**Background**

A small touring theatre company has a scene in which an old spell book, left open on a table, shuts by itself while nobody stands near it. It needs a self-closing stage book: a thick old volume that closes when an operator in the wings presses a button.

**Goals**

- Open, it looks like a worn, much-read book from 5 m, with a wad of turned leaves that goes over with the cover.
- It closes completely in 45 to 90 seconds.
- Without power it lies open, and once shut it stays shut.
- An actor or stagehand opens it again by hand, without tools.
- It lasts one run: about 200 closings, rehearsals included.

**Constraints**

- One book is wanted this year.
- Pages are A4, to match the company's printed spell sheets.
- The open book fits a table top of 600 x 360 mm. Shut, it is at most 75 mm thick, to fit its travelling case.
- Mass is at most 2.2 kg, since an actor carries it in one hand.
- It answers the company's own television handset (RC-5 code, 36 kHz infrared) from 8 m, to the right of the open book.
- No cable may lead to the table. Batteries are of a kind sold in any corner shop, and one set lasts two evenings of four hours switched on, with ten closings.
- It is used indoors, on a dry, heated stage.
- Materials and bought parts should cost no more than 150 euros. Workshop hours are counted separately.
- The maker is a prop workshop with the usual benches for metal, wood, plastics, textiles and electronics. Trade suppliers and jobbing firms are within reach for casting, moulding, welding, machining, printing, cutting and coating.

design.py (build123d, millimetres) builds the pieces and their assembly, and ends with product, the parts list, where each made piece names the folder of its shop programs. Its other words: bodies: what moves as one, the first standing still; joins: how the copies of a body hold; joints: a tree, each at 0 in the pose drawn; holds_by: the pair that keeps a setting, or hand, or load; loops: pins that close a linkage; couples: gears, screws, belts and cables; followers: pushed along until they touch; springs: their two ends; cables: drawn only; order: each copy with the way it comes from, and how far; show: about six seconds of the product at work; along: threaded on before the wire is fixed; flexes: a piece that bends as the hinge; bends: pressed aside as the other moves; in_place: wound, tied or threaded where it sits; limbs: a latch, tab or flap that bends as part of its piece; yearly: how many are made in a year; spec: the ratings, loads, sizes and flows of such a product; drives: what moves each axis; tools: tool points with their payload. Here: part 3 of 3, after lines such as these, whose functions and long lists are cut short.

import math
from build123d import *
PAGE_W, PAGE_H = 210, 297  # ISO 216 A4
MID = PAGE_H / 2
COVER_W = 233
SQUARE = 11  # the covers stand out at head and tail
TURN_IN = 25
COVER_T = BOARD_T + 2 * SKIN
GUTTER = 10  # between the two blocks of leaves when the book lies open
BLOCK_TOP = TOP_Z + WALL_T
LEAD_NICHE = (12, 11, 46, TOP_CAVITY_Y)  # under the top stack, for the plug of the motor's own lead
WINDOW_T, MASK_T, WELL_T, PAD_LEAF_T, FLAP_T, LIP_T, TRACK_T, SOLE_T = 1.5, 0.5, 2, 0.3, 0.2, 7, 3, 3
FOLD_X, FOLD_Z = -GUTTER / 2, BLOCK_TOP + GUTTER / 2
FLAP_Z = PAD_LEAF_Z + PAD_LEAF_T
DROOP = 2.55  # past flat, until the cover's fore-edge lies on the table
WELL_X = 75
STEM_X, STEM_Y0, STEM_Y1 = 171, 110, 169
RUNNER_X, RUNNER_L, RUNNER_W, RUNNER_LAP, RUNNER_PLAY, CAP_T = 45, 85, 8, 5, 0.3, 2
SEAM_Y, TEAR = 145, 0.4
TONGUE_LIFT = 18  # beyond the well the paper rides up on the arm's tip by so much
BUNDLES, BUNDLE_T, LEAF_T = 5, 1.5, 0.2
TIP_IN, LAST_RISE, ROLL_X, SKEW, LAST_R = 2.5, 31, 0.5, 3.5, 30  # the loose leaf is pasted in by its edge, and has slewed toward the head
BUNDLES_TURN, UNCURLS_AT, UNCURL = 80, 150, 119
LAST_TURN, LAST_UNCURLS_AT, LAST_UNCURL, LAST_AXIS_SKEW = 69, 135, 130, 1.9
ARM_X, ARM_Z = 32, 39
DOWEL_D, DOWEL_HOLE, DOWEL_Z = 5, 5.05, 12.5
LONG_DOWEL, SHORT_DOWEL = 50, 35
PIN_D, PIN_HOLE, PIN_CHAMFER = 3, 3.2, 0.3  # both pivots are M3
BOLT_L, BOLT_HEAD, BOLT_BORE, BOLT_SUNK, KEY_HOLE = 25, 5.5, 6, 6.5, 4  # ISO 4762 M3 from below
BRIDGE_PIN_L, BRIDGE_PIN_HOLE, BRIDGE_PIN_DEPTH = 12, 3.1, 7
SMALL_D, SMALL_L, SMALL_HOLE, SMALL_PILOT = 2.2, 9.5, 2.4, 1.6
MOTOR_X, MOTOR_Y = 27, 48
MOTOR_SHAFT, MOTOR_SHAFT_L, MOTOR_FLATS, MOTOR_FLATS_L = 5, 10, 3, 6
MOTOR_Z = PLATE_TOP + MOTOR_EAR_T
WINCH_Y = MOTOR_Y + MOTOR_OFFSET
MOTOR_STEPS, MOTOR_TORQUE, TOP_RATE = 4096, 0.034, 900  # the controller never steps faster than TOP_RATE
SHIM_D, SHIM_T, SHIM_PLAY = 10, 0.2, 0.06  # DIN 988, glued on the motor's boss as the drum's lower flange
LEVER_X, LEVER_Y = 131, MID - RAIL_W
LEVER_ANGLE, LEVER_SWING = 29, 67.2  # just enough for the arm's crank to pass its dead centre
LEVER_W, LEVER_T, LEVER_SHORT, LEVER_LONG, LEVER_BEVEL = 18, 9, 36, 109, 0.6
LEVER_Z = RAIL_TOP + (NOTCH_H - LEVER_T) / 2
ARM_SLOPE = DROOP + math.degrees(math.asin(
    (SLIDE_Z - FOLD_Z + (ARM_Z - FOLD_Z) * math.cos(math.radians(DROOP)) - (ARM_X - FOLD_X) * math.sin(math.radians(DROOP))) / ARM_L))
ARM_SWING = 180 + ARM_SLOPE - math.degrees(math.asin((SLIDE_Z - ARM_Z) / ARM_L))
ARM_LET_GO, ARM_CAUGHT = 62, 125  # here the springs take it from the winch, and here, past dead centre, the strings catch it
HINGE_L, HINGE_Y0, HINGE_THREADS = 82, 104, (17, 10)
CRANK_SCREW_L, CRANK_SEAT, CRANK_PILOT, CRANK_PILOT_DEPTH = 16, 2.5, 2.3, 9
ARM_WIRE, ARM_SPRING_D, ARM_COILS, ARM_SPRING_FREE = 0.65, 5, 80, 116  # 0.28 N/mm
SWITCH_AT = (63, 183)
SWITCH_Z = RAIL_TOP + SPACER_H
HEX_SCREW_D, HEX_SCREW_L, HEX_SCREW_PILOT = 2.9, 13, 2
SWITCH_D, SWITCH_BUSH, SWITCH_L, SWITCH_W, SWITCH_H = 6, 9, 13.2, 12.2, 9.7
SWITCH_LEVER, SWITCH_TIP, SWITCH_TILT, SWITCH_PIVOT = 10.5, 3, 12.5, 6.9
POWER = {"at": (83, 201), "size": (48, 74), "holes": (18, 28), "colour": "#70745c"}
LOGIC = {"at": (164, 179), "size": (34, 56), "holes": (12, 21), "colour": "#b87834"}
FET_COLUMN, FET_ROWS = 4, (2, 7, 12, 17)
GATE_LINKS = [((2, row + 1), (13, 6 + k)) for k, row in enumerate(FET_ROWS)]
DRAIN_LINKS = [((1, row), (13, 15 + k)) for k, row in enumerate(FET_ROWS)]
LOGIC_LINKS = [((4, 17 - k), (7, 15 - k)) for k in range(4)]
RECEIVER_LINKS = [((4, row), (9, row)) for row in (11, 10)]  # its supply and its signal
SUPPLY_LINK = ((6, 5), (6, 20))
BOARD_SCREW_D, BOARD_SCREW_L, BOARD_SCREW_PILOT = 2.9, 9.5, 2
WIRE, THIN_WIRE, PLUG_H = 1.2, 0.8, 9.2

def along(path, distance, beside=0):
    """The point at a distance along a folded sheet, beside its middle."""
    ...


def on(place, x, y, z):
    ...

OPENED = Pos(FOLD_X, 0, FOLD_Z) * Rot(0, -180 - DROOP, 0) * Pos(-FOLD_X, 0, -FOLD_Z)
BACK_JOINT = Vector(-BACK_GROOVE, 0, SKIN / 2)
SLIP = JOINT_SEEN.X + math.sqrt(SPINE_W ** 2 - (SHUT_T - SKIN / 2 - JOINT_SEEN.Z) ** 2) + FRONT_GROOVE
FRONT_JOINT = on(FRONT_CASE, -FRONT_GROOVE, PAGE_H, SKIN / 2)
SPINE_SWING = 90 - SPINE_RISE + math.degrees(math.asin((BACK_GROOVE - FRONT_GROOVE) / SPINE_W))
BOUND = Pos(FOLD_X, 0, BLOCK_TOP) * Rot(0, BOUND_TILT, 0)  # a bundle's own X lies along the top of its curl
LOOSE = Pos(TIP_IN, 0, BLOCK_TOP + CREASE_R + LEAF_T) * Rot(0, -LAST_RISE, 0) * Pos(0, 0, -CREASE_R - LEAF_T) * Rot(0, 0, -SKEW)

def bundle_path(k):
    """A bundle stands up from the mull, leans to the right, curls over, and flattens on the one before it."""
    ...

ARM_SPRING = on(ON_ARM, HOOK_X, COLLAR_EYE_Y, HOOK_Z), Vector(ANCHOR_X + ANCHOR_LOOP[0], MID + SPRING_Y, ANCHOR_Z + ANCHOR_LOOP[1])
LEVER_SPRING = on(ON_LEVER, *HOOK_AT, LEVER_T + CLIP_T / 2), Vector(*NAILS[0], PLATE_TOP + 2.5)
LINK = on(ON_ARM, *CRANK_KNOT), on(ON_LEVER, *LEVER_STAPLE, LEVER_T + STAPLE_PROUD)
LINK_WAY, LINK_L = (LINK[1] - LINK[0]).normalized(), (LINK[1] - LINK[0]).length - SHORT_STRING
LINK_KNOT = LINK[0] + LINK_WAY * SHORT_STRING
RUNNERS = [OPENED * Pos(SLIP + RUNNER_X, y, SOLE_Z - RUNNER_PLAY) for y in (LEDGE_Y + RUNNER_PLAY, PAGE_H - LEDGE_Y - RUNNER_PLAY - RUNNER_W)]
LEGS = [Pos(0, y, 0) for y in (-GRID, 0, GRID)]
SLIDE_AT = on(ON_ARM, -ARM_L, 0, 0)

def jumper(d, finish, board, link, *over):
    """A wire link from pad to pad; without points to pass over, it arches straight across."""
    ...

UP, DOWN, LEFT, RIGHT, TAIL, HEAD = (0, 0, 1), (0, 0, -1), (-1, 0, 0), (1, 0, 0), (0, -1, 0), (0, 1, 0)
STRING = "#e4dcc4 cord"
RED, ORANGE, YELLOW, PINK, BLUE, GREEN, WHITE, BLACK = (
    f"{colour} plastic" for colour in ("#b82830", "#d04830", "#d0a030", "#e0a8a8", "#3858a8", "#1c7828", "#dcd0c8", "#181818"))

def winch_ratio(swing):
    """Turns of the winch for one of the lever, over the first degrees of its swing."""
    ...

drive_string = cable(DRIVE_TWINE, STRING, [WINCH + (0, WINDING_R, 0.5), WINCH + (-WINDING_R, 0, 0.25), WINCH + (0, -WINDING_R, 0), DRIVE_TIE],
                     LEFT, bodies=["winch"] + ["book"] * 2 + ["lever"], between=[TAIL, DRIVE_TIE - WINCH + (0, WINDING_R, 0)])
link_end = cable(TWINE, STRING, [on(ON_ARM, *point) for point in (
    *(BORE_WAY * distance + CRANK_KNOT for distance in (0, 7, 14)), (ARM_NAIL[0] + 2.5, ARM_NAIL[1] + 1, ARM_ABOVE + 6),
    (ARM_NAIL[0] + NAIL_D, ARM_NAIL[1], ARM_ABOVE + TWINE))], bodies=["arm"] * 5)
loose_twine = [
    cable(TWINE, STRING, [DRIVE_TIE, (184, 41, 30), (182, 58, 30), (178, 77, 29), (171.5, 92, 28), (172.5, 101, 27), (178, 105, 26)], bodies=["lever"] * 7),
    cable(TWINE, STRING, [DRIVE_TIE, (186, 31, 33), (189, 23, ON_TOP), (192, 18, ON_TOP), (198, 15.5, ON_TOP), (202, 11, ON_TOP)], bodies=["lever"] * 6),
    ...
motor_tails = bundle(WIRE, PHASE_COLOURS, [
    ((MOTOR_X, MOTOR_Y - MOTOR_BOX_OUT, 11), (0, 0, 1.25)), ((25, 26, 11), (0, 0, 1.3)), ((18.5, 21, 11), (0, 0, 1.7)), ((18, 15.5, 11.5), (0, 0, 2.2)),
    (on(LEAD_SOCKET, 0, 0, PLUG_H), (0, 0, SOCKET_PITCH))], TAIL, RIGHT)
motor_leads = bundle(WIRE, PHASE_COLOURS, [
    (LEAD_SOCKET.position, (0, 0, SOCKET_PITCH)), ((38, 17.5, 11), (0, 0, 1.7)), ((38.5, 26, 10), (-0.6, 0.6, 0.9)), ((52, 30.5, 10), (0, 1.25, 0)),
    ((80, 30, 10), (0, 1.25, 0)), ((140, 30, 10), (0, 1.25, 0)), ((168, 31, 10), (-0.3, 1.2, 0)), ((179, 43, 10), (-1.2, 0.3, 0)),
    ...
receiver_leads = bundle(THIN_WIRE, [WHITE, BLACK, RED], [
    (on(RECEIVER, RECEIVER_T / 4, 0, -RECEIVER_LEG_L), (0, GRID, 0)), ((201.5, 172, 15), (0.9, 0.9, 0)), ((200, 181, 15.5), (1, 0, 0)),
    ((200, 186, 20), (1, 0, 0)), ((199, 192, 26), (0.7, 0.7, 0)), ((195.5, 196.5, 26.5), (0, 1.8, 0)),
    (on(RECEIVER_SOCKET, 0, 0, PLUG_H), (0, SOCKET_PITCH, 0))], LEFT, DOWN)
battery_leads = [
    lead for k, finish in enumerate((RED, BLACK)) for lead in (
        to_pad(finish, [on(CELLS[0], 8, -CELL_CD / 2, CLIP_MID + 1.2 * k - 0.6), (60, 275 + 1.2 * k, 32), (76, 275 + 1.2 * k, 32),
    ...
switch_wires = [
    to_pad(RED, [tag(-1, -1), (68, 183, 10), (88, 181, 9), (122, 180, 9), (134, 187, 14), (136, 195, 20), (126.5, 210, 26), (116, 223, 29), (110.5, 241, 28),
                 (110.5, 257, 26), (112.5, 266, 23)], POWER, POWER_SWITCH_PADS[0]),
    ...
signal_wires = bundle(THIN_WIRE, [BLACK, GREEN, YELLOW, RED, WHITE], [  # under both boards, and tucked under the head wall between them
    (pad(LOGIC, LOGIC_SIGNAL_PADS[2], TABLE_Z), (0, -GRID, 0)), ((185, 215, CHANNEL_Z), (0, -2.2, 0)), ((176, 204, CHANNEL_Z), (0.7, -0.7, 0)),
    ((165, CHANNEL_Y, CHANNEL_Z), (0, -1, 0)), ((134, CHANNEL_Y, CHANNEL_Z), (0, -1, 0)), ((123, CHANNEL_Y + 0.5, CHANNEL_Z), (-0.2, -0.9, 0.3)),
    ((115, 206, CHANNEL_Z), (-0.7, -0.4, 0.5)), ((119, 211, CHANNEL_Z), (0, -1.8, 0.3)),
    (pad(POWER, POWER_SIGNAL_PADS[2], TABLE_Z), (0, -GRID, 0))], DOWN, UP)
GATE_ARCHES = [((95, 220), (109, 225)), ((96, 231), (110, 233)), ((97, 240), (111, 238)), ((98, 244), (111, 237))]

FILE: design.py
DRAIN_ARCHES = [((89, 222), (106, 238)), ((89, 232), (106, 239)), ((95, 234), (109, 242)), ((94, 250), (110, 251))]
wire_links = [
    *(jumper(WIRE, GREEN, POWER, link, *((x, y, 22) for x, y in arch)) for link, arch in zip(GATE_LINKS, GATE_ARCHES)),
    *(jumper(WIRE, WHITE, POWER, link, *((x, y, 24) for x, y in arch)) for link, arch in zip(DRAIN_LINKS, DRAIN_ARCHES)),
    *(jumper(THIN_WIRE, RED, LOGIC, link) for link in [*LOGIC_LINKS, *RECEIVER_LINKS, SUPPLY_LINK]),
]


# ---- The product

def made(folder, material, finish, **more):
    return {"folder": folder, "material": material, "finish": finish, **more}


def bought(name, material, finish, grams, **more):
    return {"bought": name, "material": material, "finish": finish, "grams": grams, **more}


def copies(name, count):
    return [f"{name}-{k + 1}" for k in range(count)]


def put(names, way=UP, travel=60):
    return {"put": [names] if isinstance(names, str) else names, "from": list(way), "travel": travel}


PAPER, FIBRE, LEATHER = "#d6d4e2 paper", "#a98652 MDF", "#4a2622 leather"
FIXED = ["Ground leaves", "Floor leaves", "Table leaves", "Wall leaves", "Top leaves"]
STIFF = ["Sole leaves", "Track leaves", "Lip leaves", "Well leaves"]
FLAPS = ["Tail flap", "Head flap", "Pad leaf"]
SWELLING = ["Masking leaf", "Window leaves"]
MOVING = [*STIFF[:3], *FLAPS, STIFF[3], *SWELLING]
TURNED = ["First bundle", "Second bundle", "Third bundle", "Fourth bundle", "Fifth bundle"]
STEPPER = "geared stepper motor 28BYJ-48, 12 V 0.12 A, 1:64, 34 mN m"
TOGGLE = "toggle switch M6, on-on, DPDT, 3 A 250 V"
CELL = "alkaline battery 6LR61, 9 V 0.55 Ah"
TO_220 = {"Transistor": "MOSFET IRLZ44N, TO-220, 55 V", "Power regulator": "voltage regulator L7812, TO-220, 12 V 1.5 A",
          "Logic regulator": "voltage regulator L7805, TO-220, 5 V 1.5 A"}
ON_POWER_BOARD = [*(("Transistor", k + 1) for k in range(len(FET_ROWS))), ("Power regulator", 1)]
CONNECTOR, SMALL_CONNECTOR = (f"connector JST XH, {ways} ways, 3 A" for ways in (5, 3))
EXTENSION = "in-line connector JST XH, 5 ways, 3 A, with an extension lead of 500 mm"
OFF_ARM, UNDER_ARM = (tuple(on(Rot(0, -ARM_SLOPE, 0), *way)) for way in (UP, DOWN))
LEVER_TORQUE = round(MOTOR_TORQUE * winch_ratio(1), 2)


def folder(name):
    return name.lower().replace(" ", "_").replace("-", "_")


def curl(k):
    """The part of a bundle beyond the top of its curl; it straightens as the book shuts."""
    path = bundle_path(k)
    top = max((along(path, s) for s in range(PAGE_W)), key=lambda point: point.Y)
    return {"name": TURNED[k].lower(), "of": f"{TURNED[k]}-1", "box": [[-PAGE_W, -1, -PAGE_W], [top.X, PAGE_H + 1, PAGE_W]],
            "at": list(on(BOUND, top.X, MID, top.Y)), "axis": list(HEAD), "range": [0, UNCURL]}


def last_curl():
    """The same for the loose leaf."""
    root = on(Pos(ROLL_X, MID, LAST_R + LEAF_T) * Rot(0, LAST_RISE - LAST_UNCURLS_AT, 0), 0, 0, -LAST_R - LEAF_T / 2)
    return {"name": "loose leaf", "of": "Loose leaf-1", "box": [[-PAGE_W, -PAGE_H, LAST_R], [root.X, 2 * PAGE_H, PAGE_W]],
            "at": list(on(LOOSE, *root)), "axis": list(on(LOOSE, *HEAD) - LOOSE.position), "range": [0, LAST_UNCURL]}


def tongue(name, y0, y1):
    """The paper over the arm's tip rides up on it."""
    return {"name": name.lower(), "of": f"{name}-1", "box": [[WELL_X + TEAR / 2, y0, -1], [STEM_X, y1, 1]],
            "at": list(on(OPENED, STEM_X, (y0 + y1) / 2, FLAP_Z)), "axis": list(TAIL), "range": [0, TONGUE_LIFT]}


CURLS = [*(curl(k) for k in range(BUNDLES)), last_curl()]
LAST_BACK = LOOSE * Rot(0, 0, SKEW - LAST_AXIS_SKEW)
TONGUES = [tongue("Tail flap", STEM_Y0 + TEAR / 2, SEAM_Y + 1), tongue("Head flap", SEAM_Y - 1, STEM_Y1 - TEAR / 2)]
SLIDING = list(on(OPENED, *RIGHT) - OPENED.position)
OFF_COVER = tuple(on(OPENED, *DOWN) - OPENED.position)
# The leather is held by its middle, the spine. Its back cover stays with the back board, to which it is glued
COVERS = [{"name": "cover", "of": "Covering-1", "box": [[-2 * COVER_W, -2 * SQUARE, -1], [FRONT_JOINT.X, PAGE_H + 2 * SQUARE, BLOCK_TOP]],
           "at": [FRONT_JOINT.X, MID, FRONT_JOINT.Z], "axis": list(HEAD), "range": [-1, 180 + DROOP - SPINE_SWING],
           "with": ["Cover board-2", "Paste-down-2", *copies("Runner", 2), *copies("Runner cap", 2)]},
          {"name": "back", "of": "Covering-1", "box": [[BACK_JOINT.X, -2 * SQUARE, -1], [2 * COVER_W, PAGE_H + 2 * SQUARE, BLOCK_TOP]],
           "at": [BACK_JOINT.X, MID, BACK_JOINT.Z], "axis": list(TAIL), "range": [0, SPINE_SWING]}]


def legs(name, k):
    return [f"{name} leg-{len(LEGS) * (k - 1) + pin + 1}" for pin in range(len(LEGS))]


def put_package(name, k):
    return put([f"{name}-{k}", f"{name} tab-{k}", *legs(name, k)], UP, 20)


def glued(*names):
    return [[a, b, "glue"] for a, b in zip(names, names[1:])]


# What presses paper, cloth and string aside as the book shuts
BENDS = [*([name, f"{other}-1"] for limb in CURLS for name in (limb["of"], limb["name"]) for other in ["Top leaves", "Well leaves", "Lip leaves"]),
         *([f"{name}-1", other] for name in TURNED for other in ["Motor shaft-1", "Hub-1"]),
         *([f"{name}-1", other] for name in FLAPS for other in ["Arm-1", *copies("Hinge block", 2), "Pulley-1"]),
         ["Mull-1", "Spine board-1"], ["Link string-1", "Crank block-1"], ["loose leaf", "Power board-1"]]

product = {
    "name": "Self-closing stage book",
    "yearly": 1,
    "pieces": {
        "Covering": made("covering", "leather", LEATHER, flexible=True),
        **{name: made(folder(name), "card", "grey card") for name in ["Cover board", "Spine board", "Runner", "Runner cap"]},
        "Paste-down": made("paste_down", "card", "#9c9cae paper"),
        "Spine lining": made("spine_lining", "fabric", "#565a4c cloth", flexible=True),
        "Mull": made("mull", "fabric", "#8c8464 cloth", flexible=True),
        **{name: made(folder(name), "card", PAPER) for name in [*FIXED, "Packing leaves", *STIFF]},
        **{name: made(folder(name), "card", PAPER, flexible=True) for name in [*FLAPS, *SWELLING, *TURNED]},
        "Loose leaf": made("loose_leaf", "card", "#d0d4d2 paper", flexible=True),
        "Base sheet": made("base_sheet", "MDF", "#75593c MDF"),
        **{name: made(folder(name), "MDF", FIBRE) for name in ["Head rail", "Middle rail", "Tail rail", "Hinge block", "Motor plate", "Bridge", "Lever"]},
        "Board stud": made("board_stud", "MDF", FIBRE),
        "Battery pad": made("battery_pad", "foam", "black foam"),
        "Arm": made("arm", "beech", "#a98652 beech"),
        "Crank block": made("crank_block", "PA12", "#d6d4e2 paint"),  # the colour of the pages
        "Collar": made("collar", "aluminium 6061-T6", "#3c4040 anodised aluminium"),
        "Lever plate": made("lever_plate", "galvanised steel DX51D", "zinc steel"),
        "Switch plate": made("switch_plate", "galvanised steel DX51D", "zinc steel"),
        "Hub": made("hub", "acrylic", "#d8d0c0 plastic"),
        "Pulley": made("pulley", "acetal (POM)", "dark grey plastic"),
        "Staple": made("staple", "stainless spring steel 301", "stainless steel"),
        "Lever post": made("lever_post", "stainless steel 303", "stainless steel"),
        "Lever bush": made("lever_bush", "brass C360", "brass"),
        "Arm bush": made("arm_bush", "brass C360", "brass"),
        "Hinge pin": made("hinge_pin", "stainless steel 304", "stainless steel",
                          threads=[{"male": True, "d": PIN_D, "pitch": 0.5, "from": [0, 0, a], "to": [0, 0, b]}
                                   for a, b in ((0, HINGE_THREADS[0]), (HINGE_L - HINGE_THREADS[1], HINGE_L))]),
        "Slide pin": made("slide_pin", "stainless steel 304", "stainless steel"),
        "Spring anchor": made("spring_anchor", "mild steel S235", "blackened steel"),
        "Arm spring": bought(f"extension spring {ARM_WIRE} x {ARM_SPRING_D} x {ARM_SPRING_FREE}, {ARM_COILS} open coils, two loops, 0.28 N/mm",
                             "spring steel", "steel", 2.9),
        "Lever spring": made("lever_spring", "spring steel", "steel"),
        "Power board": made("power_board", "FR4", f"{POWER['colour']} plastic"),
        "Logic board": made("logic_board", "FR4", f"{LOGIC['colour']} plastic"),
        "Motor": bought(STEPPER, "zinc steel", "zinc steel", 38),
        "Motor lead cover": bought(STEPPER, "abs", "#a8b0a0 plastic", 1),
        "Motor shaft": bought(STEPPER, "steel", "steel", 2),
        "Switch bush": bought(TOGGLE, "brass", "nickel plated", 1.7,
                              threads=[{"male": True, "d": SWITCH_D, "pitch": 0.75, "from": [0, 0, 0.5], "to": [0, 0, SWITCH_BUSH]}]),
        "Switch case": bought(TOGGLE, "thermoset plastic", "black plastic", 1.9),
        "Switch terminals": bought(TOGGLE, "brass", "tinned", 0.4),
        "Switch lever": bought(TOGGLE, "brass", "chrome", 0.9),
        "Switch nut": bought("panel nut M6 x 0.75, 8 across flats", "brass", "nickel plated", 0.4,
                             threads=[{"male": False, "d": SWITCH_D, "pitch": 0.75, "from": [0, 0, 0], "to": [0, 0, 2]}]),
        "Battery": bought(CELL, "steel case with cells", "#1c2228 paint", 45),
        "Battery terminals": bought(CELL, "nickel steel", "nickel", 1),
        "Battery clip": bought("battery snap connector for 9 V, two contacts with leads", "pvc", "black plastic", 2.4),
        **{name: bought(kind, "epoxy", "black plastic", 1.3) for name, kind in TO_220.items()},
        **{f"{name} tab": bought(kind, "copper", "tinned", 0.6) for name, kind in TO_220.items()},
        **{f"{name} leg": {"bought": kind, "material": "copper", "finish": "tinned"} for name, kind in TO_220.items()},
        "Motor socket": bought(CONNECTOR, "PA6", "white plastic", 0.6),
        "Motor plug": bought(CONNECTOR, "PA6", "white plastic", 0.5),
        "Lead socket": bought(EXTENSION, "PA6", "white plastic", 0.6),
        "Lead plug": bought(EXTENSION, "PA6", "white plastic", 0.5),
        "Receiver": bought("infrared receiver TSOP34136, 36 kHz, 5 V 0.5 mA", "epoxy", "black plastic", 0.3),
        "Receiver socket": bought(SMALL_CONNECTOR, "PA6", "black plastic", 0.4),
        "Receiver plug": bought(SMALL_CONNECTOR, "PA6", "black plastic", 0.3),
        "Long dowel": {"bought": f"ISO2338 {DOWEL_D}x{LONG_DOWEL}"},
        "Short dowel": {"bought": f"ISO2338 {DOWEL_D}x{SHORT_DOWEL}"},
        "Bridge pin": {"bought": f"ISO2338 {PIN_D}x{BRIDGE_PIN_L}"},
        "Crank screw": {"bought": f"TAPPING {BOARD_SCREW_D}x{CRANK_SCREW_L}"},
        "Shim ring": bought(f"shim ring {MOTOR_SHAFT} x {SHIM_D} x {SHIM_T}, steel, DIN 988", "steel strip, cold rolled", "steel", 0.1),
        "Board screw": {"bought": f"TAPPING {BOARD_SCREW_D}x{BOARD_SCREW_L}"},
        "Crank string": bought("twisted nylon twine 1.2, 300 N, 60 long", "nylon cord", STRING, 0.02),
        "Link string": bought("twisted nylon twine 1.2, 300 N, 150 long", "nylon cord", STRING, 0.15),
        "Pivot bolt": {"bought": f"ISO4762 M3x{BOLT_L}"},
        "Lock nut": {"bought": "ISO10511 M3"},
        "Nut": {"bought": "ISO4032 M3"},
        "Small screw": {"bought": f"TAPPING {SMALL_D}x{SMALL_L}"},
        "Plate screw": bought("hexagon flange tapping screw 2.9 x 13, cross recess", "steel", "nickel plated", 1.1,
                              threads=[{"male": True, "d": HEX_SCREW_D, "pitch": -1.1, "from": [0, 0, 0], "to": [0, 0, -HEX_SCREW_L]}]),
        "Lever washer": {"bought": "ISO7089 M3"},
        "Thrust washer": {"bought": "NYLON M3"},
        "Ear washer": {"bought": "ISO7089 M2.5"},
        "Spacer": bought("round spacer M3 x 5, bore 3.2, outside 6, nylon", "PA6", "white plastic", 0.1),
        "Nail": bought("nail 1.6 x 12, flat head 3.8, steel", "mild steel wire", "bright steel", 0.2),
    },
    "bodies": {
        "book": ["Cover board-1"],
        "spine": ["Covering-1", "Spine board-1"],
        "front": [f"{name}-1" for name in MOVING],
        "bundles": [f"{name}-1" for name in TURNED],
        "leaf": ["Loose leaf-1"],
        "arm": ["Arm-1", "Arm bush-1", "Slide pin-1", "Crank block-1", *copies("Crank screw", 2), "Collar-1", *copies("Small screw", 2), "Nail-3"],
        "lever": ["Lever-1", "Lever bush-1", "Lever plate-1", "Staple-1"],
        "crank string": ["Crank string-1"],
        "link": ["Link string-1"],
        "winch": ["Motor shaft-1", "Hub-1"],
        "toggle": ["Switch lever-1"],
    },
    "joins": [
        *glued("Spine board-1", "Covering-1", "Cover board-2", "Paste-down-2"), *glued("Spine board-1", "Spine lining-1", "Cover board-1"),
        *(join for k in (1, 2) for join in glued("Paste-down-2", f"Runner-{k}", f"Runner cap-{k}")),
        *glued("Cover board-1", "Paste-down-1", *(f"{name}-1" for name in FIXED)),
        *glued("Ground leaves-1", "Packing leaves-1", "Table leaves-1"),
        *glued(*(f"{name}-1" for name in MOVING if name != "Head flap")), *glued("Lip leaves-1", "Head flap-1", "Pad leaf-1"),
        *(["Mull-1", f"{name}-1", "glue"] for name in [*FIXED, "Well leaves"]),
        *glued(*(f"{name}-1" for name in TURNED), "Mull-1"), *glued("Top leaves-1", "Loose leaf-1"),
        *glued("Paste-down-1", "Base sheet-1", "Tail rail-1", "Middle rail-1", "Head rail-1", "Hinge block-2"),
        *glued("Base sheet-1", "Head rail-1"), *glued("Middle rail-1", "Base sheet-1", "Motor plate-1", "Tail rail-1", "Hinge block-1"),
        *glued("Bridge pin-1", "Tail rail-1", "Bridge pin-2"), *glued("Tail rail-1", "Pivot bolt-1"), *glued("Middle rail-1", "Spring anchor-1"),
        *glued("Hinge pin-1", "Nut-1"),  # thread-locker
        *glued("Tail rail-1", "Long dowel-1", "Hinge block-1"), *glued("Long dowel-1", "Motor plate-1"),
        *glued("Head rail-1", "Short dowel-1", "Hinge block-2"),
        *glued("Lever bush-1", "Lever-1", "Lever plate-1"),
        *glued("Arm bush-1", "Arm-1", "Slide pin-1"), *glued("Lever-1", "Staple-1"),
        ["Crank string-1", "Crank block-1", "tie"], ["Link string-1", "Crank string-1", "tie"],
        *glued("Motor shaft-1", "Hub-1"), *glued("Motor-1", "Shim ring-1"), *glued("Wall leaves-1", "Receiver-1"),
        *([name, "Paste-down-1", "glue"] for name in copies("Board stud", 3)), *([name, "Wall leaves-1", "glue"] for name in copies("Battery pad", 3)),
        ["Lead socket-1", "Paste-down-1", "rests"], ["Receiver socket-1", "Logic board-1", "solder"],
        ["Motor socket-1", "Power board-1", "solder"], *([pin, "Logic board-1", "solder"] for pin in legs("Logic regulator", 1)),
        *([pin, "Power board-1", "solder"] for package in ON_POWER_BOARD for pin in legs(*package)),
        *([name, "Floor leaves-1", "rests"] for name in copies("Battery", 3)),
        *([clip, terminals, "snap"] for clip, terminals in zip(copies("Battery clip", 3), copies("Battery terminals", 3))),
    ],
    "joints": [
        {"name": "winch", "type": "hinge", "on": "book", "moves": "winch", "at": [MOTOR_X, WINCH_Y, MOTOR_Z], "axis": list(DOWN)},
        {"name": "lever", "type": "hinge", "on": "book", "moves": "lever", "at": [LEVER_X, LEVER_Y, LEVER_Z + LEVER_T / 2], "axis": list(DOWN),
         "range": [0, LEVER_SWING]},
        # Weight and springs keep both strings taut and in line. They bend at the block, and a little sideways at their knot
        {"name": "crank string", "type": "hinge", "on": "arm", "moves": "crank string", "at": list(LINK[0]), "axis": list(TAIL),
         "flexes": "Crank string-1"},
        {"name": "link", "type": "hinge", "on": "crank string", "moves": "link", "at": list(LINK_KNOT),
         "axis": list(LINK_WAY.cross(Vector(HEAD)).normalized()), "flexes": "Link string-1"},
        {"name": "arm", "type": "hinge", "on": "book", "moves": "arm", "at": [ARM_X, MID, ARM_Z], "axis": list(HEAD), "range": [0, ARM_SWING]},
        {"name": "front", "type": "hinge", "on": "book", "moves": "front", "at": [FOLD_X, MID, FOLD_Z], "axis": list(HEAD),
         "range": [0, 180 + DROOP], "flexes": "Mull-1"},
        {"name": "spine", "type": "hinge", "on": "book", "moves": "spine", "at": [BACK_JOINT.X, MID, BACK_JOINT.Z], "axis": list(HEAD),
         "range": [0, SPINE_SWING], "flexes": "Spine lining-1"},
        # The turned leaves lie on the left block by their weight, and it carries them over as it rises
        {"name": "bundles", "type": "hinge", "on": "book", "moves": "bundles", "at": [0, MID, BLOCK_TOP], "axis": list(HEAD),
         "range": [0, BUNDLES_TURN], "flexes": "Fifth bundle-1"},
        {"name": "leaf", "type": "hinge", "on": "book", "moves": "leaf", "at": list(on(LAST_BACK, 0, 0, LEAF_T / 2)),
         "axis": list(on(LAST_BACK, *HEAD) - LAST_BACK.position), "range": [0, LAST_TURN], "flexes": "Loose leaf-1"},
        {"name": "switch", "type": "hinge", "on": "book", "moves": "toggle", "at": [*SWITCH_AT, SWITCH_Z + SWITCH_PIVOT], "axis": list(HEAD),
         "range": [0, 2 * SWITCH_TILT], "holds_by": ["Switch lever-1", "Switch bush-1"]},
    ],
    "followers": [{"joint": "bundles", "between": ["first bundle", "Window leaves-1"], "toward": -1},
                  *({"joint": name.lower(), "between": [name.lower(), "Window leaves-1"], "toward": -1} for name in TURNED),
                  *({"joint": joint, "between": ["loose leaf", "fifth bundle", "Window leaves-1"], "toward": -1} for joint in ("leaf", "loose leaf")),
                  *({"joint": limb["name"], "between": [limb["name"], "Arm-1"], "toward": -1} for limb in TONGUES)],
    "bends": BENDS,
    "loops": [{"between": ["front", "arm"], "type": "slot", "at": list(SLIDE_AT), "axis": list(HEAD), "along": SLIDING},
              *({"between": ["front", "cover"], "type": "slot", "at": list(on(place, x, RUNNER_W / 2, RUNNER_PLAY + SOLE_T / 2)),
                 "axis": list(HEAD), "along": SLIDING} for place, x in zip(RUNNERS, (0, RUNNER_L))),
              {"between": ["back", "book"], "type": "slot", "at": [COVER_W - TURN_IN / 2, MID, COVER_T / 2], "axis": list(HEAD), "along": list(RIGHT)},
              {"between": ["link", "lever"], "type": "ball", "at": list(LINK[1]), "axis": list(HEAD)}],
    # The string's ratio runs from 28 at lift-off to 34. The couple has its mean, and the rating its least
    "couples": [{"follows": "winch", "drive": "lever", "ratio": winch_ratio(LEVER_SWING), "cable": True}],
    # The torque is the motor's at a crawl, and the speed the one that it reaches unloaded: it never gives both at once
    "drives": [{"joint": "lever", "by": ["Motor-1", "Motor shaft-1"], "rated": LEVER_TORQUE, "peak": LEVER_TORQUE,
                "speed": round(360 * TOP_RATE / MOTOR_STEPS / winch_ratio(LEVER_SWING), 1), "brake": False}],
    "tools": [{"on": "Slide pin-1", "at": list(SLIDE_AT), "payload_kg": 0}],  # it lifts the front cover and nothing else
    "springs": [
        {"copy": "Arm spring-1", "from": ["arm", list(ARM_SPRING[0])], "to": ["book", list(ARM_SPRING[1])]},
        {"copy": "Lever spring-1", "from": ["lever", list(LEVER_SPRING[0])], "to": ["book", list(LEVER_SPRING[1])]},
    ],
    # The turned leaves spring toward flat, so they help the closing, and are least strained in the shut book
    "limbs": [*COVERS, *CURLS, *TONGUES],
    # 18 V: two 9 V batteries in series, through a 350 mA resettable fuse and the switch's first pole (red wires) to the L7812 on the power board.
    # 12 V, 0.12 A: from the L7812 by the red motor lead to the coils' common; the other four leads go to four MOSFETs with clamp diodes.
    # 5 V, 15 mA: the third battery, through a 100 mA fuse, the second pole (black wires) and an L7805, feeds the controller and, by its own plug, the infrared receiver.
    # The signal wires carry ground and the four gates. The motor has no brake or encoder; the switch is the stop and cuts both supplies.
    # Both boards, the battery clips and the switch are wired on the bench, and go into the book as one loom.
    "cables": [drive_string, link_end, *loose_twine, *motor_tails, *motor_leads, *receiver_leads, *battery_leads, *switch_wires, *signal_wires, *wire_links],
    "order": [
        put("Covering-1"), put("Cover board-1"), put("Spine board-1"), put("Cover board-2", OFF_COVER), put("Paste-down-1"), put("Paste-down-2", OFF_COVER),
        put("Spine lining-1"), put(copies("Runner", 2), OFF_COVER), put(copies("Runner cap", 2), OFF_COVER),
        put("Ground leaves-1"), put("Floor leaves-1"), put("Packing leaves-1"), put("Table leaves-1"), put("Wall leaves-1"),
        put("Receiver-1", UP, 15), put(copies("Battery pad", 3), UP, 20), put("Top leaves-1"), put("Mull-1"),
        {"group": "lever", "steps": [put("Lever-1"), put("Lever bush-1", DOWN, 15), put("Lever plate-1", UP, 15), put("Staple-1", UP, 15)]},
        {"group": "arm", "steps": [
            put("Arm-1"), put("Arm bush-1", TAIL, 25), put("Slide pin-1", TAIL, 45), put("Crank block-1", OFF_ARM, 10),
            put(copies("Crank screw", 2), UNDER_ARM, 20), put("Collar-1", OFF_ARM, 20), put(copies("Small screw", 2), OFF_ARM, 25),
            put("Nail-3", OFF_ARM, 20), put("Pulley-1", TAIL, 10)]},
        {"group": "switch", "steps": [
            put(["Switch bush-1", "Switch case-1", "Switch terminals-1", "Switch lever-1"]),
            *({"put": [name], "path": [[0, 0, 8.5], [-2.4, 0, 12]]} for name in ("Switch plate-1", "Switch nut-1"))]},
        {"group": "works", "steps": [
            put("Tail rail-1"), put("Pivot bolt-1", DOWN, 35), put("Base sheet-1", DOWN, 10), put("Middle rail-1"), put("Head rail-1"),
            put(copies("Hinge block", 2)), put("Motor plate-1"), put("Long dowel-1", HEAD, 110), put("Short dowel-1", HEAD, 40),
            put(copies("Nail", 2), UP, 20), put("Spring anchor-1", UP, 20),
            put(copies("Bridge pin", 2), UP, 15), put("Lever washer-1", UP, 25), put("Lever post-1", UP, 25), put("@lever", UP, 30),
            put("Lever washer-2", UP, 15), put("Bridge-1", UP, 30), put("Lock nut-1", UP, 10),
            put(copies("Thrust washer", 2), UP, 20), put("@arm"), put("Hinge pin-1", TAIL, 90), put("Nut-1", TAIL, 20), put("Lock nut-2", HEAD, 12),
            put(["Motor-1", "Motor lead cover-1", "Motor shaft-1"], UP, 30), put(copies("Ear washer", 2), UP, 10), put(["Small screw-3", "Small screw-4"], UP, 15),
            put("Shim ring-1", UP, 12), put("Hub-1", UP, 12)]},
        put("@works"), put(copies("Board stud", 3)),
        {"put": ["Lead socket-1", "Lead plug-1"], "path": [[0, LEAD_NICHE[3] - LEAD_NICHE[1], 0], [0, 0, 40]]},
        {"group": "power", "steps": [put("Power board-1"), *(put_package(*package) for package in ON_POWER_BOARD),
                                     put(["Motor socket-1", "Motor plug-1"], UP, 15)]},
        {"group": "logic", "steps": [put("Logic board-1"), put_package("Logic regulator", 1), put(["Receiver socket-1", "Receiver plug-1"], UP, 15)]},
        put("@power"), put("@logic"), put(copies("Board screw", 3), UP, 30),
        put(copies("Spacer", 2), UP, 10), put("@switch", UP, 30), put(copies("Plate screw", 2), UP, 20),
        *({"group": f"battery {k}", "steps": [put([f"Battery-{k}", f"Battery terminals-{k}"]), put(f"Battery clip-{k}", way, 8)]}
          for k, way in ((1, HEAD), (2, HEAD), (3, RIGHT))),
        *(put(f"@battery {k}") for k in (1, 2, 3)),
        {"group": "front", "steps": [put(f"{name}-1", OFF_COVER) for name in MOVING]},
        put("@front", SLIDING, 220),
        {"group": "bundles", "steps": [put(f"{name}-1", TAIL, 300) for name in TURNED]},
        put("@bundles", TAIL, 300), put("Loose leaf-1", (1, 0, 1), 120),
        *({"put": [name], "in_place": "tied"} for name in ("Crank string-1", "Link string-1")), put("Lever spring-1"), put("Arm spring-1"),
    ],
    "show": [{"move": {"switch": 2 * SWITCH_TILT}, "seconds": 0.4}, {"move": {"arm": ARM_LET_GO}, "seconds": 2.6, "steady": True},
             {"move": {"arm": ARM_CAUGHT}, "seconds": 1}, {"move": {"arm": ARM_SWING}, "seconds": 2, "steady": True}],
    "spec": {"grams": 1900, "size": [round(2 * COVER_W + GUTTER + SLIP), PAGE_H + 2 * SQUARE, None]},
}
